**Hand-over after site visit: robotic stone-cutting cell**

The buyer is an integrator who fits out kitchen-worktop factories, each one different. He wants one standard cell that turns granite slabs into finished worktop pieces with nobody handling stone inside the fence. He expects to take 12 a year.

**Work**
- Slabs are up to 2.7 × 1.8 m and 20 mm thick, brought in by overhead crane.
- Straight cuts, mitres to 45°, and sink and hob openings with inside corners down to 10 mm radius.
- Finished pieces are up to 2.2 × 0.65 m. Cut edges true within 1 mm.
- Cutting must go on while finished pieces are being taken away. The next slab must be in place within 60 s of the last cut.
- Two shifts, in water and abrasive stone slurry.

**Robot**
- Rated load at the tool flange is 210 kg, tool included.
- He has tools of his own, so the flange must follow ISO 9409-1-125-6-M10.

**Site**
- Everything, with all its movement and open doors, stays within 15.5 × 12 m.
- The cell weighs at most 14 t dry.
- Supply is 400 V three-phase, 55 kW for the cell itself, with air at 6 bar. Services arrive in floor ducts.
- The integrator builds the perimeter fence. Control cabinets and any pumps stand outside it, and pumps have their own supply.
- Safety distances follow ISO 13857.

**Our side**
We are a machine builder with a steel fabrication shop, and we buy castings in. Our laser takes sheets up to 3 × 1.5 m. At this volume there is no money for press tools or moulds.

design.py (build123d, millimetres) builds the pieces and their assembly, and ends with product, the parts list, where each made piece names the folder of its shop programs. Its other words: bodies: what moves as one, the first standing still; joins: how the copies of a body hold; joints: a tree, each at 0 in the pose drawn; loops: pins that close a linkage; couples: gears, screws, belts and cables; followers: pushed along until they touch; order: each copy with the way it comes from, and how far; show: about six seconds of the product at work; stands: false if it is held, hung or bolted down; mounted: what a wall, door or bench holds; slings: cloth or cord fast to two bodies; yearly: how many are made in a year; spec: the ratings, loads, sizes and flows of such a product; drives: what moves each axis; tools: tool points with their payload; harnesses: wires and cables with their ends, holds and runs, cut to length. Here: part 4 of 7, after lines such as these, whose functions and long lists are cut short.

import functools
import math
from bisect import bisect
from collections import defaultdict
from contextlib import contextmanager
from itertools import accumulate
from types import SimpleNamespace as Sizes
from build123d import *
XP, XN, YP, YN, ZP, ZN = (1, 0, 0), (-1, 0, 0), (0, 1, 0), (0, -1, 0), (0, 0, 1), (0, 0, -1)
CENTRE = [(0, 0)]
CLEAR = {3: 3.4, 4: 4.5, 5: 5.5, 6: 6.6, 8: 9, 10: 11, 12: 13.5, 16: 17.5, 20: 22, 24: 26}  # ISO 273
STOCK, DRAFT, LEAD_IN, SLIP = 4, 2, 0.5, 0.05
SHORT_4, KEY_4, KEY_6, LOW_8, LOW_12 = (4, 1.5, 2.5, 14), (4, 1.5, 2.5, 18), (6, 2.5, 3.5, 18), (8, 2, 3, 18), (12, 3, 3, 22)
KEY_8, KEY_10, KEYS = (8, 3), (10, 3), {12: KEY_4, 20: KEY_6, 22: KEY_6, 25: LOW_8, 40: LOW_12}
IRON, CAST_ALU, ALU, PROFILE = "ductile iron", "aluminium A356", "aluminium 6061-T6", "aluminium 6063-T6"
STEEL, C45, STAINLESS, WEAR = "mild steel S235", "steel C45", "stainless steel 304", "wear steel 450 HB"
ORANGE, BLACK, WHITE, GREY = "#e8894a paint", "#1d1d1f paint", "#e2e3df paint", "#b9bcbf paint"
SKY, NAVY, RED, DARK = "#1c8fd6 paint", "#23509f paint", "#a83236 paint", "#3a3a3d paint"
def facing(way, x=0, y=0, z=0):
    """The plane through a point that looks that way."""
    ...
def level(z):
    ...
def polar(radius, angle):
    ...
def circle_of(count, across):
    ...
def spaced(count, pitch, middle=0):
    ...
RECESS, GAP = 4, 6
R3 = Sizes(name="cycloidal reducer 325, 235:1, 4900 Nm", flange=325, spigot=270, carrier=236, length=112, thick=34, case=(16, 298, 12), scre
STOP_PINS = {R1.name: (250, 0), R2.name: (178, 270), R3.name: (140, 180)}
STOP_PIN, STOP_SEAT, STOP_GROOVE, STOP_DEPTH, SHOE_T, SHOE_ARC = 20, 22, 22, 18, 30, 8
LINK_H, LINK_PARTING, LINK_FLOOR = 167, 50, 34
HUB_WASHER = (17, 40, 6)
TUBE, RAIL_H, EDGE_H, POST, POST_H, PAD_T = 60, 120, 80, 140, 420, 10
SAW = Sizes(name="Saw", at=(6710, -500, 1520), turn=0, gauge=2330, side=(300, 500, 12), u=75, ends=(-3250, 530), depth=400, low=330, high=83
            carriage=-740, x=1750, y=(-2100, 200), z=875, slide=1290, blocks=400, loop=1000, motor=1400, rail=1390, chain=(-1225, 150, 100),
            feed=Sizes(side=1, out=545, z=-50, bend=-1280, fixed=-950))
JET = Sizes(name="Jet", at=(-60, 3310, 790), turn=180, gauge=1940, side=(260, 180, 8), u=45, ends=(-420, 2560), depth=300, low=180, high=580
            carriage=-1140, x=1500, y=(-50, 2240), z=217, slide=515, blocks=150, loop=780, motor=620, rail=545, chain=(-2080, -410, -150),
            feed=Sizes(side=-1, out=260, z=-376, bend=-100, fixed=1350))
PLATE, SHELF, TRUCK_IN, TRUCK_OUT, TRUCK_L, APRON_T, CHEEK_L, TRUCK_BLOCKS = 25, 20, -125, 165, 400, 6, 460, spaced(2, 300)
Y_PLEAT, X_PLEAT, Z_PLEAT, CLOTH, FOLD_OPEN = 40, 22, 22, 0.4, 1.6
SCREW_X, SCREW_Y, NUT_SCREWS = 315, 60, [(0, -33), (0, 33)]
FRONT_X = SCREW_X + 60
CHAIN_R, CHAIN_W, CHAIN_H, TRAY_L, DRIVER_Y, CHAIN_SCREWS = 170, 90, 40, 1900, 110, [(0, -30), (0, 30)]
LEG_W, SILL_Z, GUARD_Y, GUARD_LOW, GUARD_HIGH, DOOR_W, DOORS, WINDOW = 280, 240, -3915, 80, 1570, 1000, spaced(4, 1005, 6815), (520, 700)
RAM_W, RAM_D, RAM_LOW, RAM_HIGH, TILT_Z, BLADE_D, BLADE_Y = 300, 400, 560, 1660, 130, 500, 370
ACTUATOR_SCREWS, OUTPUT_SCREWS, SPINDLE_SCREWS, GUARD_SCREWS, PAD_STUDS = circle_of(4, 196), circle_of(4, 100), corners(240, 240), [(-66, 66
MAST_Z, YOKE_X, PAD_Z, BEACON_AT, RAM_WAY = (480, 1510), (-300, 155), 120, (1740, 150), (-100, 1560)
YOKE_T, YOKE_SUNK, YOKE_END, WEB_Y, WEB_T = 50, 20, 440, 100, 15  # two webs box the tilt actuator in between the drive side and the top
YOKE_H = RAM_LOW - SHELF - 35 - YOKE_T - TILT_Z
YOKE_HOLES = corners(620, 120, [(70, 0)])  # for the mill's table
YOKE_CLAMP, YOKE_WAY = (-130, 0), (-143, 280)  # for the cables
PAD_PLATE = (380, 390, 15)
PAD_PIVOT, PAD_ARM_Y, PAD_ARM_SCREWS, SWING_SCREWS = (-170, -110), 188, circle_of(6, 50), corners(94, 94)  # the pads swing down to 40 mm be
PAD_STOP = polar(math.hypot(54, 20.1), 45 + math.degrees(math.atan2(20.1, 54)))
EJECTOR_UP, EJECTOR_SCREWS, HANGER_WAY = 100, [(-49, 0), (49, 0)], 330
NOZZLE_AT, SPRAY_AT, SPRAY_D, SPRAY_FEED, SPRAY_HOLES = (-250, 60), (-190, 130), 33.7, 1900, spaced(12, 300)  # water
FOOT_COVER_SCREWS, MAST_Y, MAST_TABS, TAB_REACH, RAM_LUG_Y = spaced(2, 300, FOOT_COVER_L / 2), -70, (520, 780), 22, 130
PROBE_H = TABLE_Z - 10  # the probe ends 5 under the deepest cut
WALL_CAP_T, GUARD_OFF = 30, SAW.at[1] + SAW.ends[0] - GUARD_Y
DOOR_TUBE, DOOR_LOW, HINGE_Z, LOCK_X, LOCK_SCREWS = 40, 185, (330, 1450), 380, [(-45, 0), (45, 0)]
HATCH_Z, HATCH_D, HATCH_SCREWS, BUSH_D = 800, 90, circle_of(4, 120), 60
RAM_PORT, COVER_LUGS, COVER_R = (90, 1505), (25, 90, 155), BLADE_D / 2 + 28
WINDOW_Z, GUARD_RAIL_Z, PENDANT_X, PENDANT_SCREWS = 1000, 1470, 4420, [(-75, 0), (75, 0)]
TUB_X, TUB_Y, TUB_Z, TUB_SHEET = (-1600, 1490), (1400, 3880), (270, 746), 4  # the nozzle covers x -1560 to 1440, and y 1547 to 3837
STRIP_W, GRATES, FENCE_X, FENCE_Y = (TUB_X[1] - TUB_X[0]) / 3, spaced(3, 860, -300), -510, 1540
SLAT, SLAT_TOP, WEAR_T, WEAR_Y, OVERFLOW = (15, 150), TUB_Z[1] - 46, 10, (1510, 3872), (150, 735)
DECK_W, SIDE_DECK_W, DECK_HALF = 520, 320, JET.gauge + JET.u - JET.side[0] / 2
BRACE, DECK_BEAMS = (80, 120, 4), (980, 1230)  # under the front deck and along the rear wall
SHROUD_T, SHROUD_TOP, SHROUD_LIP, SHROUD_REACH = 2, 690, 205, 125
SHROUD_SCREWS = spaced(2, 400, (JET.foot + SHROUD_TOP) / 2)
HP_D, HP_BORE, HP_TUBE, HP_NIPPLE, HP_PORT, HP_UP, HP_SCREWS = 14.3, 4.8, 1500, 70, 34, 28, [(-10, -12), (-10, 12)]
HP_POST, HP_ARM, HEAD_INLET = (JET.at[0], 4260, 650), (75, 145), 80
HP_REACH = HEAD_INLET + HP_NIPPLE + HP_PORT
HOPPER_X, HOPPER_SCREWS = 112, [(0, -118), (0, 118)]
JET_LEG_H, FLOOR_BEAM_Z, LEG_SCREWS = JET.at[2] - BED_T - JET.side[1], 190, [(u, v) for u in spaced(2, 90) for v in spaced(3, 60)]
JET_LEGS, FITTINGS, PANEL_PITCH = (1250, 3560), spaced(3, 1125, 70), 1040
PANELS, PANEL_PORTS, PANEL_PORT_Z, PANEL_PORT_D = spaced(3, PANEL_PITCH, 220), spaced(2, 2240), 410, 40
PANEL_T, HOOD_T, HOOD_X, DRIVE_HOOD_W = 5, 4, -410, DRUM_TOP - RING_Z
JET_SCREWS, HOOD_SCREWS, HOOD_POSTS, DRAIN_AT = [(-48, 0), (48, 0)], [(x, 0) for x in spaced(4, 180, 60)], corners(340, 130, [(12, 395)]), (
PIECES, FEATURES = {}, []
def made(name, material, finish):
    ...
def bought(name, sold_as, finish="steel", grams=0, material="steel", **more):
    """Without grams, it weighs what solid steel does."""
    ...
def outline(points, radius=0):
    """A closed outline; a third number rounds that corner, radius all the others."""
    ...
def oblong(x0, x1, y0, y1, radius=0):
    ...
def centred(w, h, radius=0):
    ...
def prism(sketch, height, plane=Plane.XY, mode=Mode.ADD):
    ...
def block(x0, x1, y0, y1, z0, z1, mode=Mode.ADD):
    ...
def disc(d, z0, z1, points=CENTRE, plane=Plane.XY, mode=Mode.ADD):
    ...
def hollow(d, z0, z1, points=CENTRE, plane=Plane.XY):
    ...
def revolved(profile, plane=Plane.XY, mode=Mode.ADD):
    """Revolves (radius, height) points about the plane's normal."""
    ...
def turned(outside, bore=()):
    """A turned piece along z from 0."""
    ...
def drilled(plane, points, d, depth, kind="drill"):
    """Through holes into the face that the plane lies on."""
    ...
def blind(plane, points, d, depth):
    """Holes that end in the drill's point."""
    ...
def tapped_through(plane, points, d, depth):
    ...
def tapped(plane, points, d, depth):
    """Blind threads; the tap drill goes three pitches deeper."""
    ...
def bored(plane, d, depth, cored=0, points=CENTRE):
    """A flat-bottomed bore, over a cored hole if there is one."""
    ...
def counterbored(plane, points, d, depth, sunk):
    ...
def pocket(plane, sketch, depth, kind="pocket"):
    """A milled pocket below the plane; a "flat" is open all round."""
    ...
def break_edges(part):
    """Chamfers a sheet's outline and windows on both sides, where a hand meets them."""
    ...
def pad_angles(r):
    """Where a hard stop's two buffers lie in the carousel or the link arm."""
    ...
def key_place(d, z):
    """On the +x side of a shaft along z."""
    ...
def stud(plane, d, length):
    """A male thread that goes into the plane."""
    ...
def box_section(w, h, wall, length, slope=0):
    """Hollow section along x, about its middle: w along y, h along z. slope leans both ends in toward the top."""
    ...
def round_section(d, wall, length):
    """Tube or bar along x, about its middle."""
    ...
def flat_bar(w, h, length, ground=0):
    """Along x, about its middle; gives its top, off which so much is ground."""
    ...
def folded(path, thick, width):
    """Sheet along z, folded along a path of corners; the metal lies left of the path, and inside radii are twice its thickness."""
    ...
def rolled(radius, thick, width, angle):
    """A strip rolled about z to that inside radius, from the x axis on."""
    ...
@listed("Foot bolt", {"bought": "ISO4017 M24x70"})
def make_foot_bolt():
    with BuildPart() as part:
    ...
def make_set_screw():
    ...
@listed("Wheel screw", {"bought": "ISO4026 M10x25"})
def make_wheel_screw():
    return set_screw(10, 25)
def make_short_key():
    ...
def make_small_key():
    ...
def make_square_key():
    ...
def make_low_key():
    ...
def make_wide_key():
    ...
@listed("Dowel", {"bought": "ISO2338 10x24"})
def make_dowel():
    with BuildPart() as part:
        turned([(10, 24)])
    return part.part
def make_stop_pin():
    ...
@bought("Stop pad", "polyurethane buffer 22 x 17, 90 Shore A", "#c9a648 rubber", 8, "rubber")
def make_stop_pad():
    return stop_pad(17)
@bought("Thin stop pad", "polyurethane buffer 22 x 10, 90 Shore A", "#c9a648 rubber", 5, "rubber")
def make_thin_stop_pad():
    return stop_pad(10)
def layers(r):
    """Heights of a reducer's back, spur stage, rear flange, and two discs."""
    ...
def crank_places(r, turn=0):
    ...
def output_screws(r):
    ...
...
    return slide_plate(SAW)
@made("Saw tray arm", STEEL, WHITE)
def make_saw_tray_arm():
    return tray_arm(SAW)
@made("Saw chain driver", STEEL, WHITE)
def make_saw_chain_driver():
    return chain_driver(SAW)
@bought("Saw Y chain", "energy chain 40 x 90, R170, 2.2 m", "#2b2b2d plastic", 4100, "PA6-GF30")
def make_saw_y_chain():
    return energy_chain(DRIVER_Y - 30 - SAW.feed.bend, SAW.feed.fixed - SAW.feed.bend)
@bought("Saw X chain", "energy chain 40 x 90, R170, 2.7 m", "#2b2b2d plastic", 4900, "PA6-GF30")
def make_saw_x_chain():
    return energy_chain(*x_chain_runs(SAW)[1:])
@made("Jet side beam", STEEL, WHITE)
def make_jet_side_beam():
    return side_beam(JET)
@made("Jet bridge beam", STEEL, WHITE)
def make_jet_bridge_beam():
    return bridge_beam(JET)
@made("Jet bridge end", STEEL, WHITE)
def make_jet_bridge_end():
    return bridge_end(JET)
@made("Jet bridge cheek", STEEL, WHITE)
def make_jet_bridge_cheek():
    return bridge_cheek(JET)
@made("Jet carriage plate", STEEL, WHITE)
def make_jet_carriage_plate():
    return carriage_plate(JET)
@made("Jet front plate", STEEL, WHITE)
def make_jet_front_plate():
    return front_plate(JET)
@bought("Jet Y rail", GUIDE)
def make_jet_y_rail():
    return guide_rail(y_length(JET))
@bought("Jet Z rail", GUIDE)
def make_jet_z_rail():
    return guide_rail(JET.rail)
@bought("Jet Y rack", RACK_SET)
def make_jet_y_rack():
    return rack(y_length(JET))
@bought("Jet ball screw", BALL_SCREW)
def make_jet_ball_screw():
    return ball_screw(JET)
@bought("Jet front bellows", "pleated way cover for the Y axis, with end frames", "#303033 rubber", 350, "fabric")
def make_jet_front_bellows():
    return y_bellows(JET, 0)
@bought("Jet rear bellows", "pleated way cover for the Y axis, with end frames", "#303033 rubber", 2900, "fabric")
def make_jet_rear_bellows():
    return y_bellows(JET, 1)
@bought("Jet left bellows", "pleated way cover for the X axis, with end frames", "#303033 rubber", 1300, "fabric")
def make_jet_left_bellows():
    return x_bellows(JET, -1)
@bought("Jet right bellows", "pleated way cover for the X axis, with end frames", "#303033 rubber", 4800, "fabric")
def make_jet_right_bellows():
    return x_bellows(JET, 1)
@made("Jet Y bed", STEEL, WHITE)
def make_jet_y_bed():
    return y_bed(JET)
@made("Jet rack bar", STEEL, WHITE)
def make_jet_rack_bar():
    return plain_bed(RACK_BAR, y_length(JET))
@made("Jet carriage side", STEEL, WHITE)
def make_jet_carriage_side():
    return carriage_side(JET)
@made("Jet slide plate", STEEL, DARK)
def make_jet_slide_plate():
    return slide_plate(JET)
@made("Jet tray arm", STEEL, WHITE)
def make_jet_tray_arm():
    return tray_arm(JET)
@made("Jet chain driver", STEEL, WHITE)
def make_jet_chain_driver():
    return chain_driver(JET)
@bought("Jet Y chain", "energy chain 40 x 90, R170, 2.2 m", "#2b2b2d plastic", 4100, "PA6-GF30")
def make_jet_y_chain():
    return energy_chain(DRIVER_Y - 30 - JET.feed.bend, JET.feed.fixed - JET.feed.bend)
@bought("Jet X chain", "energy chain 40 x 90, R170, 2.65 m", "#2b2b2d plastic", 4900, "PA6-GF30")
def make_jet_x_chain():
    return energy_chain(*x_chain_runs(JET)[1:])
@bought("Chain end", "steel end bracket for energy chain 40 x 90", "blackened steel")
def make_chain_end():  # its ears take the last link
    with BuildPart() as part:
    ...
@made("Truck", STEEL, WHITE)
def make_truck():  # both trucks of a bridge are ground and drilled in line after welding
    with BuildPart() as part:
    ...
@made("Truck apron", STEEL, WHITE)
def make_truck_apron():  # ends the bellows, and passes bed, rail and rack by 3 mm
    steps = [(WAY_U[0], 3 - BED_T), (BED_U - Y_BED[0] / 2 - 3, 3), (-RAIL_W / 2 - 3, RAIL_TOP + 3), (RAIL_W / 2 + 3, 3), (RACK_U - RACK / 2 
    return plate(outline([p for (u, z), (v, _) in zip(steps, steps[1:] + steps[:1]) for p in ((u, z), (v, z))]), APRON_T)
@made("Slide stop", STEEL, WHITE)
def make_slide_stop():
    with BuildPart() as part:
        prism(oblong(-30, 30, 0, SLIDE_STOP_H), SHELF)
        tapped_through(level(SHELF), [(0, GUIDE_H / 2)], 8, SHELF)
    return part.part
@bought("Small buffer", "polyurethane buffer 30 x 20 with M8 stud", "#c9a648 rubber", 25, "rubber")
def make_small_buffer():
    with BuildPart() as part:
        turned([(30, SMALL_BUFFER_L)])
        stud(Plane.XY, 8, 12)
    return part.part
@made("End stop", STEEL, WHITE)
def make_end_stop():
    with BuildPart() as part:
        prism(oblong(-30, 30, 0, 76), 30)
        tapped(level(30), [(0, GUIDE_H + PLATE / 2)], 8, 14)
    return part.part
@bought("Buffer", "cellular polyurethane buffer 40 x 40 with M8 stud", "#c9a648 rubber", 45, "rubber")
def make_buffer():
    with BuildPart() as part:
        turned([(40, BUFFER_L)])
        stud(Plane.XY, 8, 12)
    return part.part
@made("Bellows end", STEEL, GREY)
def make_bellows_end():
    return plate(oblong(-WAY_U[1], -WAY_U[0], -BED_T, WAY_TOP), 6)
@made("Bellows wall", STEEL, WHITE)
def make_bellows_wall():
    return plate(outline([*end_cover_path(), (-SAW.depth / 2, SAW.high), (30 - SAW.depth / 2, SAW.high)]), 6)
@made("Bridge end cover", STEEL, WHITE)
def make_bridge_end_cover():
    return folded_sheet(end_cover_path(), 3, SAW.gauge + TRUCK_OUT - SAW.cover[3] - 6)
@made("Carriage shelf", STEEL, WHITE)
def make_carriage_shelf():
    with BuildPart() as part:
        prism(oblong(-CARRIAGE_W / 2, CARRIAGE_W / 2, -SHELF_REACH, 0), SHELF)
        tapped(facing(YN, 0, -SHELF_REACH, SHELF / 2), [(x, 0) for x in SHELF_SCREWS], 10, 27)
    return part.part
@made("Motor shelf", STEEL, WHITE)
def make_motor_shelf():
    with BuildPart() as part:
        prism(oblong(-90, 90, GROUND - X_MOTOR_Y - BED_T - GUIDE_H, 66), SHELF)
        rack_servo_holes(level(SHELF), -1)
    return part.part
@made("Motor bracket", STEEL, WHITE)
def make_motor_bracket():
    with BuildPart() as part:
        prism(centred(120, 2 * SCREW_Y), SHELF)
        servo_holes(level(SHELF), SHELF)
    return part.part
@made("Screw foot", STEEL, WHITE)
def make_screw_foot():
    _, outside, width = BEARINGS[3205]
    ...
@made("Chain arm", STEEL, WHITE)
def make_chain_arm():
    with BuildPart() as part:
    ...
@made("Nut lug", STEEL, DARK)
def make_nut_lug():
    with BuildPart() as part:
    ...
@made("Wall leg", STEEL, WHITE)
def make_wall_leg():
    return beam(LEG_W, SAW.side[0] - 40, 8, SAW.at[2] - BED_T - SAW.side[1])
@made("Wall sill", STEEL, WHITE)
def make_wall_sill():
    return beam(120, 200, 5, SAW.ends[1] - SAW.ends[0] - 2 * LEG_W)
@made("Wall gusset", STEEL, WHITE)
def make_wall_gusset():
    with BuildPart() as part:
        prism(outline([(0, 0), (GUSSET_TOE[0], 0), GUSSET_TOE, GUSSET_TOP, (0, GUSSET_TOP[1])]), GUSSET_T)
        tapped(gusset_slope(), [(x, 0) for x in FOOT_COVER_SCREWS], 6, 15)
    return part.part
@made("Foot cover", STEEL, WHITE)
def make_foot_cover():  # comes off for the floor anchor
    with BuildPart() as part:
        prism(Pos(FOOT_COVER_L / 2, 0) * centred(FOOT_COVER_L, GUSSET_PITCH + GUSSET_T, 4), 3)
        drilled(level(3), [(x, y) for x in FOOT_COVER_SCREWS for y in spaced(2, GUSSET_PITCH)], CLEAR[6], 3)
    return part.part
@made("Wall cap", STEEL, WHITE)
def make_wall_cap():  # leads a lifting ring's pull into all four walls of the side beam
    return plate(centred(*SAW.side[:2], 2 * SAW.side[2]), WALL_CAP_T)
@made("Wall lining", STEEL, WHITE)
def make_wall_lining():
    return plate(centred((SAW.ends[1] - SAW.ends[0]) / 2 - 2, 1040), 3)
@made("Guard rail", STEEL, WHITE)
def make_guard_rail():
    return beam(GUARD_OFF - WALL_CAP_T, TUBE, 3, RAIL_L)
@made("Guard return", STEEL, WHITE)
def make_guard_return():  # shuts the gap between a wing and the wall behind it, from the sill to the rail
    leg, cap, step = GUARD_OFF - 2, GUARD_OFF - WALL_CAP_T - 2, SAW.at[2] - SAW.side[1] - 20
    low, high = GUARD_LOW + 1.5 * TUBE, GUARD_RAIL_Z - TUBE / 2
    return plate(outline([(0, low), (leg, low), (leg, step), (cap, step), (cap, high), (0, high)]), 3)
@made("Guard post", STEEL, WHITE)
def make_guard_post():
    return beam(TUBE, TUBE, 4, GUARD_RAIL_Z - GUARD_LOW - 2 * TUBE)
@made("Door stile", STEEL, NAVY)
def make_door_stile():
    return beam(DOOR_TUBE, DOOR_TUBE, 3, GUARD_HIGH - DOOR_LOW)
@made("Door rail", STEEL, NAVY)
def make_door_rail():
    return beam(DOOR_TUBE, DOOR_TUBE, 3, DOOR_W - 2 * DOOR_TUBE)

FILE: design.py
def hinge_leaf(pin, stop=False):
    """Its knuckles lie on the z axis, and its back on y = 10."""
    side = -1 if pin else 1
    with BuildPart() as part:
        block(side * 10.5, side * 38, 0, 10, -50, 50)
        for span in ((-50, -20.1), (20.1, 50)) if pin else ((-20, 20),):
            disc(19.6, *span)
            block(0, side * 11, 0, 10, *span)
        disc(12 if pin else 12.1, -50, 50, mode=Mode.ADD if pin else Mode.SUBTRACT)
        if stop:
            block(-22, -10.5, -32, 10, -64, 64)
            for z in (-64, 51):
                block(-22, 10, -32, -18, z, z + 13)
    return part.part


DOOR_HINGE = "weld-on butt hinge 100, pin 12; those on the posts with a stop at 90 degrees"


@bought("Post hinge pin", DOOR_HINGE, WHITE)
def make_post_hinge_pin():
    return hinge_leaf(True, stop=True)


@bought("Hinge leaf", DOOR_HINGE, NAVY)
def make_hinge_leaf():
    return hinge_leaf(False)


@bought("Fold hinge pin", DOOR_HINGE, NAVY)
def make_fold_hinge_pin():
    return hinge_leaf(True)


@bought("Door handle", "weld-on bow handle 150", NAVY)
def make_door_handle():
    with BuildPart() as part:
        prism(outline([(-75, 0), (-75, 48, 20), (75, 48, 20), (75, 0), (63, 0), (63, 36, 8), (-63, 36, 8), (-63, 0)]), 14, facing(XP, -7))
    return part.part


@made("Lock pad", STEEL, WHITE)
def make_lock_pad():
    with BuildPart() as part:
        prism(centred(120, 60, 6), 10)
        tapped_through(level(10), LOCK_SCREWS, 6, 10)
    return part.part


@made("Lock tongue", STEEL, NAVY)
def make_lock_tongue():
    with BuildPart() as part:
        prism(outline([(-15, 2), (15, 2), (15, 95, 8), (-15, 95, 8)]), 4)
        drilled(level(4), [(0, 78)], 14, 4)
    return part.part


@bought("Door switch", "guard-locking safety switch 24 V, two channels, 2500 N, IP67", "#232325 plastic", 450, "PA6")
def make_door_switch():  # keeps the doors shut until the blade stands still
    slot = DOOR_LOW + DOOR_TUBE - GUARD_LOW - 1.5 * TUBE - 10
    with BuildPart() as part:
        prism(centred(110, 56, 6), 8)
        prism(centred(70, 56, 6), slot + 20)
        disc(12, 28, 40, plane=facing(YP, z=25))
        block(-19, 19, -28, 20, slot - 3, slot + 7, Mode.SUBTRACT)
        drilled(level(8), LOCK_SCREWS, CLEAR[6], 8)
    return part.part


@bought("Lifting eye", "weld-on folding lifting ring, 5 t", DARK)
def make_lifting_eye():  # for raising this wall, 0.9 t, on site; the saw travels in pieces
    with BuildPart() as part:
        with Locations((0, 0, 14)):
            Torus(60, 10)
        block(45, 75, -25, 25, 0, 32)
    return part.part


@bought("Blade probe", "blade measuring switch 24 V, IP67, on a floor column", DARK, 5200)
def make_blade_probe():
    with BuildPart() as part:
        turned([(130, 10), (40, PROBE_H - 88), (50, 50), (20, 28)])
        disc(12, 15, 32, plane=facing(YP, z=150))
    return part.part


@made("Guard sill", STEEL, WHITE)
def make_guard_sill():
    return beam(GUARD_OFF, TUBE, 3, 2 * SAW.gauge + 420)


@made("Guard panel", STEEL, NAVY)
def make_guard_panel():
    with BuildPart() as part:
        prism(oblong(-DOOR_W / 2, DOOR_W / 2, GUARD_LOW, GUARD_HIGH, 4), 3)
        prism(centred(*WINDOW, 20), 3, facing(ZP, y=WINDOW_Z), Mode.SUBTRACT)
        break_edges(part)
    return part.part


@made("Guard window", "PC", "clear")
def make_guard_window():
    return plate(centred(WINDOW[0] + 60, WINDOW[1] + 60, 20), 5)


@made("Guard wing", STEEL, WHITE)
def make_guard_wing():
    return plate(oblong(-210, 210, GUARD_LOW, GUARD_HIGH, 4), 3, handled=True)


@made("Pendant post", STEEL, WHITE)
def make_pendant_post():
    return beam(TUBE, TUBE, 4, 300)


@made("Pendant arm", STEEL, WHITE)
def make_pendant_arm():
    return beam(80, TUBE, 4, 600)


@made("Pendant plate", STEEL, WHITE)
def make_pendant_plate():
    with BuildPart() as part:
        prism(centred(200, 80, 8), 10)
        drilled(level(10), PENDANT_SCREWS, CLEAR[8], 10)
    return part.part


@bought("Operator panel", "operator panel 24 V with screen, keyboard shelf and two-channel emergency stop", "#ececea paint", 16000, "aluminium")
def make_operator_panel():
    with BuildPart() as part:
        prism(outline([(50, 0), (-70, 0), (-110, -520), (-400, -580), (-400, -620), (50, -620)], 10), 320, facing(XP, -160))
        block(-130, 130, -120, -66, -400, -70, Mode.SUBTRACT)
        disc(44, -600, -520, [(110, -300)])
        disc(17, 50, 62, plane=facing(YP, z=-80))
        tapped(Plane.XY, PENDANT_SCREWS, 8, 22)
    return part.part


@made("Mast tab", STEEL, RED)
def make_mast_tab():
    with BuildPart() as part:
        prism(outline([(TAB_REACH, -30), (TAB_REACH, 30), (-18, 30, 8), (-18, -30, 8)]), 6)
        drilled(level(6), CENTRE, CLEAR[8], 6)
    return part.part


@made("Mast", STEEL, RED)
def make_mast():
    return beam(TUBE, TUBE, 3, MAST_Z[1] - MAST_Z[0])


@made("Mast rod", STEEL, GREY)
def make_mast_rod():
    with BuildPart() as part:
        round_section(8, 0, 2 * (SAW.gauge + TRUCK_OUT + SHELF))
    return part.part


@made("Spray pipe", STAINLESS, "stainless steel")
def make_spray_pipe():
    with BuildPart() as part:
        round_section(SPRAY_D, 3.2, 2 * (SAW.gauge + TRUCK_IN - SHELF))
        drilled(facing(ZN, z=-SPRAY_D / 2), [(x, 0) for x in SPRAY_HOLES], 1.5, 4)
        drilled(facing(YP, SPRAY_FEED, SPRAY_D / 2), CENTRE, 10, 6)
    return part.part


@bought("Hose tail", "weld-in hose tail for hose 8")
def make_hose_tail():
    with BuildPart() as part:
        disc(10, -4, 0)
        disc(14, 0, 24)
        hollow(6, -4, 24)
    return part.part


@bought("Blade nozzle", "weld-in flat-fan water nozzle, side outlet, with tail for hose 12")
def make_blade_nozzle():  # over the blade's rim, so that it wets both sides
    with BuildPart() as part:
        disc(16, -24, 0)
        disc(10, 0, 60)
        hollow(7, -24, 56)
        block(0, 6, -1, 1, 30, 54, Mode.SUBTRACT)
    return part.part


@bought("Beacon", "signal tower 24 V, on a stem", "#5a4a35 plastic", 600, "PC")
def make_beacon():
    with BuildPart() as part:
        turned([(60, 12), (25, 50), (60, 170)])
        stud(Plane.XY, 8, 8)
    return part.part


@made("Chain tray", STEEL, WHITE)
def make_chain_tray():
    with BuildPart() as part:
        box_section(120, 40, 6, TRAY_L)
        tapped_through(facing(ZP, TRAY_L / 2 - 125, 0, 20), [*CHAIN_SCREWS, (55, 0)], 6, 6)
    return part.part


@made("Ram", STEEL, SKY)
def make_ram():
    side = facing(ZN, -(RAM_LOW + RAM_HIGH) / 2, RAM_WAY[0], -RAM_W / 2)
    with BuildPart() as part:
        box_section(RAM_D, RAM_W, 8, RAM_HIGH - RAM_LOW)
        drilled(side, [(RAM_WAY[1], 0)], BUSH_D, 8)
        drilled(side, [(HATCH_Z, RAM_WAY[0])], HATCH_D, 8)  # a hand's way to the swivel's plugs
        tapped_through(side, [(HATCH_Z + u, RAM_WAY[0] + v) for u, v in HATCH_SCREWS], 6, 8)
        drilled(facing(YN, RAM_PORT[1] - (RAM_LOW + RAM_HIGH) / 2, -RAM_D / 2, -RAM_PORT[0]), CENTRE, 70, 8)
        tapped_through(side, [(RAM_WAY[1] - 220, 0)], 6, 8)
    return part.part


@made("Ram hatch", STEEL, SKY)
def make_ram_hatch():
    with BuildPart() as part:
        disc(HATCH_D + 54, 0, 3)
        drilled(level(3), HATCH_SCREWS, CLEAR[6], 3)
    return part.part


@bought("Cable bush", "push-in cable bush 60 with rounded lips", "black rubber", 20, "rubber")
def make_cable_bush():
    with BuildPart() as part:
        revolved([(24, -14, 4), (BUSH_D / 2 + 0.1, -14, 1), (BUSH_D / 2 + 0.1, 0), (36, 0), (36, 6, 3), (24, 6, 8)])
    return part.part


@made("Ram lug", STEEL, SKY)
def make_ram_lug():  # stands over a side wall; two lift the slide onto its rails
    with BuildPart() as part:
        prism(outline([(-40, 0), (40, 0), (28, 65, 20), (-28, 65, 20)]), 10)
        drilled(level(10), [(0, 35)], 26, 10)
    return part.part


@made("Ram cap", STEEL, SKY)
def make_ram_cap():
    return plate(centred(RAM_W, RAM_D, 16), 6)


def actuator_holes(plane):
    drilled(plane, CENTRE, 171, SHELF)
    tapped_through(plane, ACTUATOR_SCREWS, 10, SHELF)


@made("Ram foot", STEEL, SKY)
def make_ram_foot():
    with BuildPart() as part:
        prism(centred(RAM_W, RAM_D, 16), SHELF)
        actuator_holes(level(SHELF))
    return part.part


@bought("Terminal box", "terminal box 320 x 300 x 120, IP66", "#8b8d90 paint", 4200, "steel")
def make_terminal_box():
    with BuildPart() as part:
        prism(centred(320, 300, 60), 120)
        prism(centred(316, 296, 58), 116, level(2), Mode.SUBTRACT)
        hollow(60, 0, 2)
    return part.part


ACTUATOR_SOCKETS = (50, 32, -244), (50, -32, -244)  # power and encoder
ACTUATOR = "hollow rotary servo actuator 170, 400 V 0.75 kW, 160:1, 600 Nm, with brake and encoder"


@bought("Actuator case", ACTUATOR, "#1668ad paint", 17000)
def make_actuator_case():
    with BuildPart() as part:
        revolved([(25, -230), (85, -230, 12), (85, 0), (110, 0), (110, 20), (70.1, 20), (70.1, -9.9), (76, -9.9), (76, -30.1), (25, -30.1)])
        for d, (x, y, z) in zip((17, 12), ACTUATOR_SOCKETS):
            disc(d, z, -230, [(x, y)])
        drilled(level(20), ACTUATOR_SCREWS, CLEAR[10], 20)
    return part.part


@bought("Actuator output", ACTUATOR)
def make_actuator_output():
    with BuildPart() as part:
        revolved([(25, -30), (75.9, -30), (75.9, -10), (70, -10), (70, 35), (25, 35)])
        tapped(level(35), OUTPUT_SCREWS, 10, 33)
    return part.part


@made("Yoke top", STEEL, SKY)
def make_yoke_top():
    with BuildPart() as part:
        prism(outline([(YOKE_X[0], -190), (190, -190), (260, -155), (YOKE_END, -155, 60), (YOKE_END, 155, 60), (260, 155), (190, 190), (YOKE_X[0], 190)]), YOKE_T)
        counterbored(facing(ZN), OUTPUT_SCREWS, 10, YOKE_T, YOKE_SUNK)
        bored(facing(ZN), BUSH_D, YOKE_T)
        drilled(level(YOKE_T), YOKE_HOLES, 8, YOKE_T)
        tapped(facing(ZN), [YOKE_CLAMP], 6, 10)
    return part.part


def yoke_side():
    return outline([(-180, -30, 60), (-90, -130, 60), (90, -130, 60), (180, -30, 60), (180, YOKE_H), (-180, YOKE_H)])


@made("Yoke drive side", STEEL, SKY)
def make_yoke_drive_side():
    with BuildPart() as part:
        prism(yoke_side(), SHELF)
        actuator_holes(level(SHELF))
        hollow(40, 0, SHELF, [YOKE_WAY])
    return part.part


@made("Yoke web", STEEL, SKY)
def make_yoke_web():
    root, tip = YOKE_X[1] + SHELF, YOKE_END - 20
    return plate(outline([(root, -85), (root + 60, -85, 20), (tip, YOKE_H - 60, 20), (tip, YOKE_H), (root + 15, YOKE_H), (root, YOKE_H - 15)]), WEB_T)


@made("Yoke pad side", STEEL, SKY)
def make_yoke_pad_side():
    with BuildPart() as part:
        prism(yoke_side(), SHELF)
        block(PAD_ARM_Y - SHELF - 3, 200, -200, 400, 0, SHELF, Mode.SUBTRACT)  # room for the pad arm
    return part.part


@made("Pad hanger", STEEL, SKY)
def make_pad_hanger():  # about the pads' pivot
    top = RAM_LOW - 55 - TILT_Z - PAD_PIVOT[1]
    with BuildPart() as part:
        prism(outline([(-60, -60, 15), (65, -60, 15), (65, top), (-125, top), (-125, top - 60), (-60, top - 200)]), SHELF)
        drilled(level(SHELF), CENTRE, 72, SHELF)
        tapped_through(level(SHELF), SWING_SCREWS, 8, SHELF)
        tapped_through(level(SHELF), [PAD_STOP], 10, SHELF)
        tapped_through(level(SHELF), [(x, EJECTOR_UP) for x, _ in EJECTOR_SCREWS], 6, SHELF)
        drilled(level(SHELF), [(0, HANGER_WAY)], BUSH_D, SHELF)
    return part.part


SWING = "pneumatic rotary cylinder 90 degrees, 6 bar 40 Nm, flange on a crossed roller bearing, with end switches and a spring lock when stowed"


@bought("Swing cylinder", SWING, "aluminium", 3200, "aluminium")
def make_swing_cylinder():
    with BuildPart() as part:
        prism(centred(116, 116, 10), -12)
        disc(110, -100, 0)
        hollow(70.1, -10, 0)
        hollow(84.1, -30.1, -9.9)
        drilled(Plane.XY, SWING_SCREWS, CLEAR[8], 12)
    return part.part


@bought("Swing flange", SWING)
def make_swing_flange():
    with BuildPart() as part:
        disc(84, -30, -10)
        disc(70, -10, SHELF + 2)
        tapped(level(SHELF + 2), PAD_ARM_SCREWS, 8, 16)
    return part.part


@made("Pad arm", ALU, "aluminium")
def make_pad_arm():  # swung down, its heel bears on a screw's head, which takes the stone's weight off the cylinder
    back, low = YOKE_X[0] - 5 - PAD_PIVOT[0], PAD_Z - PAD_PLATE[1] / 2 - PAD_PIVOT[1]
    with BuildPart() as part:
        prism(outline([(back, low + 15), (-15, -45, 20), (42, -10, 20), (5, 30, 10), (back + 20, low + 260, 10), (back, low + 260)]), SHELF)
        disc(76, 0, SHELF)
        prism(oblong(0, 64, -12, 12, 3), SHELF, Plane.XY.rotated((0, 0, -45)))
        drilled(level(SHELF), PAD_ARM_SCREWS, CLEAR[8], SHELF)
    return part.part


@bought("Pad ejector", "compact vacuum ejector 24 V with vacuum switch, blow-off and 5/2 valve", "#55585c plastic", 520, "aluminium")
def make_pad_ejector():
    with BuildPart() as part:
        prism(centred(116, 56, 5), 6)
        prism(centred(80, 56, 5), 44)
        disc(13, 40, 60, plane=facing(XN, 0, 18, 30))  # vacuum port
        drilled(level(6), EJECTOR_SCREWS, CLEAR[6], 6)
    return part.part


@made("Pad plate", ALU, "aluminium")
def make_pad_plate():
    (w, h, thick), row = PAD_PLATE, PAD_STUDS[-1][1]
    half = [(150, -row - 5.5), (150, 5.5 - row), (5.5, 5.5 - row), (5.5, row - 5.5), (150, row - 5.5), (150, row + 5.5)]
    with BuildPart() as part:
        prism(centred(w, h, 12), thick)
        pocket(level(thick), outline(half + [(-x, -y) for x, y in half], 5.4), 6)  # vacuum gallery
        tapped_through(facing(ZN), PAD_STUDS, 10, thick - 6)
        blind(facing(XP, w / 2, -row, thick / 2), CENTRE, 6, 56)
        tapped(facing(XP, w / 2, -row, thick / 2), CENTRE, 10, 11)
    return part.part


@made("Pad lid", ALU, "aluminium")
def make_pad_lid():
    return plate(centred(330, 300, 12), 4)


@bought("Vacuum pad", "foam vacuum pad 110 x 110 with hollow M10 stud and flow valve", BLACK, 450, "aluminium")
def make_vacuum_pad():
    with BuildPart() as part:
        prism(centred(110, 110, 10), 30)
        prism(centred(80, 80, 10), 8, level(22), Mode.SUBTRACT)
        stud(Plane.XY, 10, 9)
        hollow(5, -9, 22)
    return part.part


@made("Spindle cradle", STEEL, SKY)
def make_spindle_cradle():
    with BuildPart() as part:
        prism(centred(276, 276, 20), SHELF)
        counterbored(level(SHELF), OUTPUT_SCREWS, 10, SHELF, 11)
        tapped_through(level(SHELF), SPINDLE_SCREWS, 10, SHELF)
    return part.part


SPINDLE, SPINDLE_SOCKET = "saw spindle motor, 400 V 15 kW 25 A, 3000 rpm, blade seat 60", (-114, 0, -70)


@bought("Spindle motor", SPINDLE, "#1668ad paint", 68000)
def make_spindle_motor():
    """Along z toward the blade, with its foot toward +x."""
    with BuildPart() as part:
        prism(centred(200, 200, 30), BLADE_Y + 190, level(-230))
        block(80, 100, -136, 136, -136, 136)
        disc(40, 90, -SPINDLE_SOCKET[0], plane=facing(XN, z=SPINDLE_SOCKET[2]))
        hollow(60.1, -150, BLADE_Y)
        hollow(111, -150.1, 200.1)
        drilled(facing(XN, 80), SPINDLE_SCREWS, CLEAR[10], 20)
        tapped(level(BLADE_Y - 40), GUARD_SCREWS, 8, 19)
    return part.part


@bought("Spindle rotor", SPINDLE)
def make_spindle_rotor():
    with BuildPart() as part:
        disc(110, -150, 200)
        disc(60, 200, BLADE_Y + 10)
        disc(150, BLADE_Y - 16, BLADE_Y)
        tapped(level(BLADE_Y + 10), CENTRE, 16, 40)
    return part.part


@bought("Saw blade", "diamond saw blade 500 x 4, bore 60")
def make_saw_blade():
    with BuildPart() as part:
        disc(BLADE_D, 0, 4)
        hollow(60 + SLIP, 0, 4)
        with PolarLocations(BLADE_D / 2, 36):
            Box(36, 4, 10, mode=Mode.SUBTRACT)
    return part.part


@made("Blade flange", C45, "zinc steel")
def make_blade_flange():
    with BuildPart() as part:
        turned([(150, 18)], [(60.1, 8), (CLEAR[16], 10)])
    return part.part


@made("Blade guard", STEEL, SKY)
def make_blade_guard():
    with BuildPart() as part:
        disc(BLADE_D + 40, 0, 3)
        block(-300, 300, -300, -20, 0, 3, Mode.SUBTRACT)
        hollow(90, 0, 3)
        drilled(level(3), GUARD_SCREWS, CLEAR[8], 3)
        drilled(level(3), [NOZZLE_AT], 10.5, 3)
    return part.part


@made("Guard rim", STEEL, SKY)
def make_guard_rim():
    with BuildPart() as part:
        rolled(BLADE_D / 2 + 14, 3, 70, 180)
    return part.part


@made("Cover lug", STEEL, SKY)
def make_cover_lug():
    with BuildPart() as part:
        prism(oblong(BLADE_D / 2, COVER_R + 12, -15, 15, 5), 10)
        hollow(BLADE_D + 34, 0, 10)
        tapped_through(level(10), [(COVER_R, 0)], 8, 10)
    return part.part


@made("Blade cover", STEEL, GREY)
def make_blade_cover():  # comes off to change the blade
    with BuildPart() as part:
        disc(BLADE_D + 40, 0, 3)
        disc(30, 0, 3, [polar(COVER_R, a) for a in COVER_LUGS])
        block(-300, 300, -300, -110, 0, 3, Mode.SUBTRACT)
        hollow(32, 0, 3)
        drilled(level(3), [polar(COVER_R, a) for a in COVER_LUGS], CLEAR[8], 3)
    return part.part


# ---------------------------------------------------------------- waterjet

@made("Jet leg", STEEL, WHITE)
def make_jet_leg():
    with BuildPart() as part:
        box_section(120, 200, 10, JET_LEG_H)
        tapped_through(facing(YP, FLOOR_BEAM_Z - JET_LEG_H / 2, 60), [(v, u) for u, v in LEG_SCREWS], 10, 10)
    return part.part


@made("Jet beam cap", STEEL, WHITE)
def make_jet_beam_cap():
    return plate(centred(*JET.side[:2], 2 * JET.side[2]), 6)


@made("Tub bearer", STEEL, WHITE)
def make_tub_bearer():
    return beam(100, 200, 6, TUB_X[1] - TUB_X[0])


@made("Tub foot", STEEL, WHITE)
def make_tub_foot():
    return beam(TUBE, 120, 6, TUB_Z[0] - 200)


@made("Tub floor", STEEL, WHITE)
def make_tub_floor():
    with BuildPart() as part:
        prism(centred(STRIP_W, TUB_Y[1] - TUB_Y[0]), TUB_SHEET)
        drilled(level(TUB_SHEET), [DRAIN_AT], 50.2, TUB_SHEET)  # in front of the cutting field
        break_edges(part)
    return part.part


@bought("Drain cock", "weld-end ball cock DN50", "zinc steel")
def make_drain_cock():
    with BuildPart() as part:
        turned([(60, 40), (90, 70), (60, 40)])
        block(0, 65, -10, 10, 65, 85)
        block(59, 65, -10, 170, 65, 85)
        for z in (0, 100):
            hollow(50, z, z + 50)
    return part.part


@made("Tub side", STEEL, WHITE)
def make_tub_side():
    return plate(centred((TUB_X[1] - TUB_X[0]) / 2, TUB_Z[1] - TUB_Z[0] - TUB_SHEET), TUB_SHEET)


@made("Tub end", STEEL, WHITE)
def make_tub_end():
    return plate(centred(TUB_Y[1] - TUB_Y[0] - 2 * TUB_SHEET, TUB_Z[1] - TUB_Z[0] - TUB_SHEET), TUB_SHEET)


@made("Wear plate", WEAR, "steel")
def make_wear_plate():  # lies loose under 450 mm of water, takes what is left of the jet, and is renewed
    return plate(oblong(4 - STRIP_W / 2, STRIP_W / 2 - 4, *WEAR_Y), WEAR_T)


@made("Overflow pipe", STEEL, WHITE)
def make_overflow_pipe():  # sets the water's level
    with BuildPart() as part:
        round_section(50, 3, OVERFLOW[1] - OVERFLOW[0])
    return part.part


@made("Bearer seat", STEEL, WHITE)
def make_bearer_seat():
    half = [(SLAT[0] / 2 + 0.5, 0), (SLAT[0] / 2 + 0.5, 110), (50, 110), (50, -60)]
    return plate(outline(half + [(-y, z) for y, z in half[::-1]]), 15)


@made("Grate bearer", STEEL, GREY)
def make_grate_bearer():  # stands on edge, loose in its seats, and is renewed with the grates
    length = TUB_X[1] - TUB_X[0] - 2 * TUB_SHEET - 4
    with BuildPart() as part:
        flat_bar(*SLAT, length)
    return part.part


@bought("Grate", "galvanised cutting grate 860 x 2460, bars 50 x 5 at 43", "#c9c9d0 paint", 95000)
def make_grate():
    with BuildPart() as part:
        with GridLocations(43, 0, 20, 1):
            Box(12, 2460, 50)
        with GridLocations(0, 612, 1, 5):
            Box(856, 8, 40)
    return part.part


@made("Front deck", STEEL, WHITE)
def make_front_deck():
    with BuildPart() as part:
        folded([(0, 0), (DECK_W, 0), (DECK_W, -50)], TUB_SHEET, DECK_HALF - 2)
        drilled(facing(YP, 145, TUB_SHEET, 1565), CENTRE, 36, TUB_SHEET)
        break_edges(part)
    return part.part


@made("Deck beam", STEEL, WHITE)
def make_deck_beam():
    return beam(*BRACE, 2 * DECK_HALF)


@made("Jet fence", STEEL, "#77797b paint")
def make_jet_fence():
    return plate(centred(620, 160, 6), 10)


@made("Fence stop", STEEL, WHITE)
def make_fence_stop():
    return beam(80, TUBE, 4, 130)


@made("Side deck", STEEL, WHITE)
def make_side_deck():
    return plate(oblong(-SIDE_DECK_W / 2, SIDE_DECK_W / 2, TUB_Y[0] + 6, TUB_Y[1]), TUB_SHEET)


def bridge_panel(*holes):
    with BuildPart() as part:
        prism(oblong(5 - PANEL_PITCH / 2, PANEL_PITCH / 2 - 5, 70, 560, 6), PANEL_T)
        for x in holes:
            drilled(level(PANEL_T), [(x, PANEL_PORT_Z)], PANEL_PORT_D, PANEL_T)
    return part.part


@made("Bridge panel", STEEL, WHITE)
def make_bridge_panel():
    return bridge_panel()


@made("Right bridge panel", STEEL, WHITE)
def make_right_bridge_panel():
    return bridge_panel(PANEL_PORTS[0] - PANELS[0])


@made("Left bridge panel", STEEL, WHITE)
def make_left_bridge_panel():
    return bridge_panel(PANEL_PORTS[1] - PANELS[2])


@made("End panel", STEEL, WHITE)
def make_end_panel():
    right, left = PANELS[0] - PANEL_PITCH / 2 - 5, 5 - JET.gauge - TRUCK_OUT
    return plate(outline([(right, 70), (right, 560), (left, 560), (left, 180), (left + 310, 180), (left + 310, 70)], 6), PANEL_T)


@bought("Bridge fitting", "rinsing nozzle arm", "#f4f4f0 paint", 3500)
def make_bridge_fitting():
    with BuildPart() as part:
        prism(outline([(0, -45), (360, -45), (360, 10), (300, 45), (0, 45)], 8), 150, facing(XP, -75))
        disc(36, -70, -45, [(0, 320)])
    return part.part


@bought("Jet cabinet", "steel enclosure 420 x 620 x 760 on a plinth", WHITE, 70000)
def make_jet_cabinet():  # for the water and air valves and the abrasive feed, which are left out with the controls
    with BuildPart() as part:
        prism(centred(420, 620, 10), 700, level(60))
        prism(centred(380, 580, 10), 60)
        prism(centred(560, 620, 10), 14, facing(XN, -210, 0, 410))
        disc(40, 14, 44, [(200, 0)], facing(XN, -210, 0, 410))
    return part.part


@made("Drive hood", STEEL, WHITE)
def make_drive_hood():
    return folded_sheet([(-200, 150), (-200, 500), (225, 500), (225, 150)], 3, DRIVE_HOOD_W)


@made("Drive hood end", STEEL, WHITE)
def make_drive_hood_end():
    with BuildPart() as part:
        prism(outline([(-203, 150), (-203, 503, 9), (228, 503, 9), (228, 150)]), 3)
        drilled(level(3), HOOD_POSTS, CLEAR[8], 3)
    return part.part


@made("Jet hood", STEEL, WHITE)
def make_jet_hood():
    with BuildPart() as part:
        folded([(front_y(JET), JET.top), (330, JET.top), (330, JET.top - 130)], HOOD_T, 800)
        drilled(facing(YP, front_y(JET) + PLATE / 2, JET.top + HOOD_T), [(0, HOOD_X - x) for x, _ in HOOD_SCREWS], CLEAR[8], HOOD_T)
        break_edges(part)
    return part.part


@made("Hood tab", STEEL, WHITE)
def make_hood_tab():
    return folded_sheet([(-540, JET.top - 200), (-540, JET.top), (front_y(JET), JET.top)], HOOD_T, 260)


def shroud_corners():
    """In plan, from the front plate's edge to the lip."""
    out = front_y(JET) - SHROUD_REACH
    return [(FRONT_X, front_y(JET) + PLATE), (FRONT_X, out), (SHROUD_LIP, out), (SHROUD_LIP, slide_y(JET) - 3)]


def shroud_plan():
    half = [(x + u * SHROUD_T, y - v * SHROUD_T) for (x, y), u, v in zip(shroud_corners(), (1, 1, -1, -1), (0, 1, 1, 1))]
    return outline(half + [(-x, y) for x, y in half[::-1]], 2)


@made("Shroud side", STAINLESS, "stainless steel")
def make_shroud_side():
    with BuildPart() as part:
        folded(shroud_corners(), SHROUD_T, SHROUD_TOP - JET.foot)
        drilled(facing(XP, FRONT_X + SHROUD_T, front_y(JET) + PLATE / 2, -JET.foot), [(0, z) for z in SHROUD_SCREWS], CLEAR[6], SHROUD_T)
    return part.part


@made("Shroud floor", STAINLESS, "stainless steel")
def make_shroud_floor():
    return plate(shroud_plan(), SHROUD_T)


@made("Shroud roof", STAINLESS, "stainless steel")
def make_shroud_roof():  # beside it, the motor's bracket shuts the screw in
    return plate(shroud_plan() & oblong(-FRONT_X - 10, SCREW_X - 65, front_y(JET) - 200, front_y(JET)), SHROUD_T)


def slide_edges(g):
    return spaced(2, g.blocks + 120, g.slide)


def curtain(length, stretch):
    """A flat cover, as wide as the vertical slide."""
    return bellows(lambda t: [(t, -248), (t, 248)], pleats((0, length), stretch, Z_PLEAT))


@bought("Jet lower bellows", "flat pleated way cover for the Z axis, with end strips", "#303033 rubber", 200, "fabric")
def make_jet_lower_bellows():
    return curtain(slide_edges(JET)[0] - JET.foot, 0)


@bought("Jet upper bellows", "flat pleated way cover for the Z axis, with end strips", "#303033 rubber", 200, "fabric")
def make_jet_upper_bellows():
    return curtain(SHROUD_TOP - slide_edges(JET)[1], JET.z)


def water_port(plane, depth):  # cone and gland are drawn as a plain M24 thread
    tapped(plane, CENTRE, 24, 12)
    hollow(HP_BORE - 0.8, -depth, 0, plane=plane)


HP_SWIVEL = "high-pressure swivel 4100 bar, two side ports for 9/16 in tube"


def swivel_block(low, high, port):
    prism(oblong(-22, HP_PORT, -22, 22, 5), high - low, level(low))
    water_port(facing(XP, HP_PORT, 0, port), HP_PORT)


@bought("Water swivel body", HP_SWIVEL, "stainless steel", material="stainless steel")
def make_water_swivel_body():
    with BuildPart() as part:
        swivel_block(-2 * HP_UP, 6, -HP_UP)
        hollow(14 + SLIP, -18, 6)
        hollow(24 + SLIP, -10 - SLIP, SLIP - 2)
        hollow(HP_BORE, -HP_UP - 3, 0)
        tapped(facing(ZN, z=-2 * HP_UP), HP_SCREWS, 6, 17)
    return part.part


@bought("Water swivel spindle", HP_SWIVEL, "stainless steel", material="stainless steel")
def make_water_swivel_spindle():
    with BuildPart() as part:
        swivel_block(8, 2 * HP_UP - 8, HP_UP)
        disc(14, -17.9, 8)
        disc(24, -10, -2)
        hollow(HP_BORE, -18, HP_UP + 3)
    return part.part


def water_tube(length):
    """Along x from one port's face to the other's."""
    with BuildPart() as part:
        disc(HP_D, 0, length, plane=facing(XP))
        for end in (facing(XP), facing(XN, length)):
            with BuildSketch(end):
                RegularPolygon(13.5, 6, major_radius=False)
            extrude(amount=14)
            stud(end, 24, 12)
        hollow(HP_BORE, -12, length + 12, plane=facing(XP))
    return part.part


@bought("Water tube", "high-pressure tube 9/16 in x 60 in, stainless 316, 4100 bar, coned and threaded, with glands", "stainless steel", material="stainless steel")
def make_water_tube():
    return water_tube(HP_TUBE)


@bought("Water nipple", "high-pressure nipple 9/16 in x 4 in, stainless 316, 4100 bar, coned and threaded, with glands", "stainless steel", material="stainless steel")
def make_water_nipple():
    return water_tube(HP_NIPPLE)


@made("Swivel bracket", STEEL, DARK)
def make_swivel_bracket():  # one on the post; the other reaches round the cutting head to the slide
    with BuildPart() as part:
        prism(outline([(-30, -30, 8), (35, -30, 8), (35, HP_ARM[0], 20), *((HP_REACH, y) for y in HP_ARM), (20, HP_ARM[1], 20), (-30, 60, 20)]), PAD_T)
        drilled(level(PAD_T), HP_SCREWS, CLEAR[6], PAD_T)
    return part.part


@bought("Cutting head", "abrasive waterjet cutting head, 4000 bar, with valve, jewel orifice, carbide mixing tube and splash cup", "stainless steel", 4500, "stainless steel")
def make_cutting_head():
    with BuildPart() as part:
        prism(centred(130, 60, 8), 20)
        block(-30, 30, -30, 30, 20, HEAD_INLET)
        revolved([(0, -335), (5, -335), (5, -260), (20, -240), (20, -165), (10, -160), (10, 30), (30, 34), (30, 130), (0, 130)], facing(YP, z=55))
        revolved([(32, 0), (35, 0), (33, 22, 8), (11, 28), (11, 50), (4, 50), (4, 25), (30, 19, 5)], facing(YP, 0, -333, 55))  # splash cup
        drilled(level(20), JET_SCREWS, CLEAR[10], 20)
        water_port(level(HEAD_INLET), HEAD_INLET - 55)
        hollow(HP_BORE, -190, 2, plane=facing(YP, z=55))
        hollow(1, -335, -190, plane=facing(YP, z=55))
    return part.part


@bought("Mini hopper", "vented abrasive mini hopper 0.6 l with air-worked metering valve, 100 to 600 g/min", "aluminium", 1300, "aluminium")
def make_mini_hopper():
    with BuildPart() as part:
        prism(centred(40, 260, 8), 12)
        revolved([(0, -110), (6, -110), (6, -85), (25, -85), (25, -55), (38, -30), (38, 100, 4), (0, 100)], facing(YP, z=48))
        disc(14, 100, 112, plane=facing(YP, -24, 0, 48))  # vent
        drilled(level(12), HOPPER_SCREWS, CLEAR[8], 12)
    return part.part


# ---------------------------------------------------------------- fitting: places, bodies, joins and order

PLACES, BODIES, JOINS, ORDER = defaultdict(list), {"frame": []}, [], [[]]
JOINTS, COUPLES, LOOPS, FOLLOWERS, SLINGS, DRIVES, MOUNTED, HARNESSES = [], [], [], [], [], [], [], []

class Bench:
    """Fits pieces to one body, in that body's own frame."""

    def __init__(self, body, frame=Location()):
        self.body, self.frame = body, frame
        BODIES.setdefault(body, [])

    def at(self, place):
        return Bench(self.body, self.frame * (place.location if isinstance(place, Plane) else place))

    def point(self, *p):
        return [round(v, 4) for v in (self.frame * Pos(*p)).position]

    def way(self, v):
        return [round(c, 7) for c in ((self.frame * Pos(*v)).position - self.frame.position).normalized()]

    def put(self, piece, places=Location(), way=ZP, travel=300, along=False, **joins):
        """Puts copies in one step (along: in the last one). A join names one copy for all, a tuple for all, or a list with one each."""
        name, names = piece.title if callable(piece) else piece, []
        for k, place in enumerate(places if isinstance(places, list) else [places]):
            PLACES[name].append(self.at(place).frame)
            names.append(f"{name}-{len(PLACES[name])}")
            for how, others in joins.items():
                others = others[k] if isinstance(others, list) else others
                JOINS.extend([names[-1], other, how] for other in (others if isinstance(others, tuple) else [others]))
        BODIES[self.body] += names
        if along:
            ORDER[-1][-1]["put"] += names
        else:
            ORDER[-1].append({"put": list(names), "from": self.way(way), "travel": travel})
        return names if isinstance(places, list) else names[0]

    def by_way_of(self, *moves):
        """The last step's way out, as several straight moves."""
        ORDER[-1][-1] = {"put": ORDER[-1][-1]["put"], "path": [[round(c * far, 4) for c in self.way(way)] for way, far in moves]}

    def belt(self, piece, place):
        name = self.put(piece, place)
        ORDER[-1][-1] = {"put": [name], "in_place": "wound"}
        return name

    def anchor(self, *args, **more):  # the floor anchors are left out
        names = self.put(*args, **more)
        MOUNTED.extend(names if isinstance(names, list) else [names])
        return names

    def screws(self, d, length, plane, points=CENTRE):
        # Class 12.9 in the arm and 10.9 elsewhere, with thread locker; those that plug oil ways have thread sealant
        PIECES[f"Screw M{d}x{length}"] = {"bought": f"ISO4762 M{d}x{length}"}
        return self.at(plane).put(f"Screw M{d}x{length}", [Pos(x, y) for x, y in points], travel=length + 5)

    def key(self, d, z, key=None):
        """Lays a key into a shaft along z."""
        pieces = {SHORT_4: make_short_key, KEY_4: make_small_key, KEY_6: make_square_key, LOW_8: make_low_key, LOW_12: make_wide_key}
        self.put(pieces[key or KEYS[d]], key_place(d, z), XP, 10)

    def bearing(self, number, plane, turning, housing=(), shaft=(), travel=100):
        """A ball bearing that stands on the plane: its outer ring in this body, its inner ring in the turning one."""
        for ring in ("outer", "inner"):
            sold_as = {"bought": f"{'double-row angular ' * (number == 3205)}ball bearing {number} 2RS", "material": "steel", "finish": "steel", "grams": 140 if ring == "outer" else 50}
            PIECES[f"Bearing {number} {ring}"] = {"bought": f"BEARING {number}"} if number in (6001, 6005) else sold_as
        self.at(plane).put(f"Bearing {number} outer", travel=travel, press=housing)
        Bench(turning.body, self.frame).at(plane).put(f"Bearing {number} inner", along=True, press=shaft)

    def joint(self, name, body, plane, span=None, kind="hinge", frame=Location(), **more):
        """Adds a joint on this body, and gives the bench of the body that it moves."""
        JOINTS.append({"name": name, "type": kind, "on": self.body, "moves": body, "at": self.point(*plane.origin), "axis": self.way(plane.z_dir), **({"range": list(span)} if span else {}), **more})
        return Bench(body, self.frame * frame)

    def on(self, other):
        """This frame, for pieces of the other bench's body."""
        return Bench(other.body, self.frame)

    @contextmanager
    def group(self, name, way=ZP, travel=500):
        """What is built aside, and then put as one."""
        ORDER.append([])
        yield
        steps = ORDER.pop()
        ORDER[-1] += [{"group": name, "steps": steps}, {"put": ["@" + name], "from": self.way(way), "travel": travel}]


def couple(follows, drive, ratio, *between, **more):
    COUPLES.append({"follows": follows, "drive": drive, "between": list(between), **({"ratio": ratio} if ratio else {}), **more})


def drive(joint, by, rated, peak, speed, brake=True, **more):
    DRIVES.append({"joint": joint, "by": list(by), "rated": rated, "peak": peak, "speed": speed, "brake": brake, **more})


def fit_reducer(size, r, case, carrier, rotor, gear, offset=0):
    """Sets a reducer into its housing and screws its case down; gives its input gear and the gear that this meets."""
    back, spur, low, middle, high = layers(r)
    inner, width = carrier, round(0.16 * r.length)
    case.put(f"{size} reducer case", travel=400)
    case.put(f"{size} main bearing", [Pos(0, 0, high), Pos(0, 0, low - width)], along=True)
    case.put(f"{size} lip seal", Pos(0, 0, high + width), along=True)
    inner.put(f"{size} reducer carrier", along=True)
    inner.put(f"{size} cycloid disc", [Pos(0, 0, z + 0.5) for z in (low, middle)], along=True)
    meets = inner.put(f"{size} crank", [Pos(*p) for p in crank_places(r)], along=True)[0]
    if r is R3:
        case.put(make_a3_input_seal, level(back - 10), along=True)
    if gear is make_a5_input_gear:
        case.put(make_a5_reducer_cap, level(back - 5), along=True, press="Wrist reducer case-2")
    if offset:
        inner.put(make_a1_cable_tube, Pos(0, 0, back - 3), along=True)
        meets = inner.put(make_a1_centre_gear, Pos(0, 0, back + 1), along=True)
    gear = rotor.put(gear, Pos(0, offset) * Rot(0, 0, -90 if offset else 0), along=True)
    d = r.case[2]
    case.screws(d, r.screw, level(-GAP - d - 1), circle_of(*r.case[:2]))
    if r.name in STOP_PINS:
        case.put(make_stop_pin, Pos(*polar(*STOP_PINS[r.name]), -GAP - STOP_SEAT), travel=50, press=f"{size} reducer case-1")
    return gear, meets


def fit_with_pads(bench, casting, pad, hubs, roof):
    """A casting, with the buffers of its hard stops at the ends of their grooves."""
    with bench.group(casting.title.lower()):
        name = bench.put(casting)
        for x, r in hubs:
            bench.at(Pos(x, 0)).put(pad, [facing(ZN, *polar(STOP_PINS[r.name][0], a), roof) for a in pad_angles(r)], ZN, 50, glue=name)


def screw_link(hub, r):
    """Screws a hub of the link arm to its reducer's carrier."""
    hub.put(make_hub_washer, [Pos(x, y, LINK_FLOOR) for x, y in output_screws(r)], travel=60)
    hub.screws(16, 60, level(LINK_FLOOR + HUB_WASHER[2]), output_screws(r))


def fit_motor(size, m, bench, rotor, screws=True, turn=0):
    """Mates a servo motor, shaft first; gives its housing, stator and rotor."""
    housing = bench.put(f"{size} motor housing", way=ZN, travel=120)  # flanges round an oil room have liquid gasket
    stator, _, _ = (bench.put(f"{size} motor {part}", along=True) for part in ("stator", "brake", "resolver"))
    shaft = bench.on(rotor).put(f"{size} motor rotor", Rot(0, 0, turn), along=True)
    if screws:
        bench.screws(m.screw, 30, facing(ZN, z=-m.plate), circle_of(4, m.circle))
    return Sizes(bench=bench, size=m, housing=housing, by=(stator, shaft))


def fit_hub(bench, piece, bore, screw_z=0, way=ZP, **joins):
    """Slides a gear or pulley over its key, and sets its screw."""
    hub = bench.put(piece, way=way, travel=120, **joins)
    bench.put(make_set_screw, facing(YN, 0, -bore / 2 - 8, screw_z), YN, 25)
    return hub
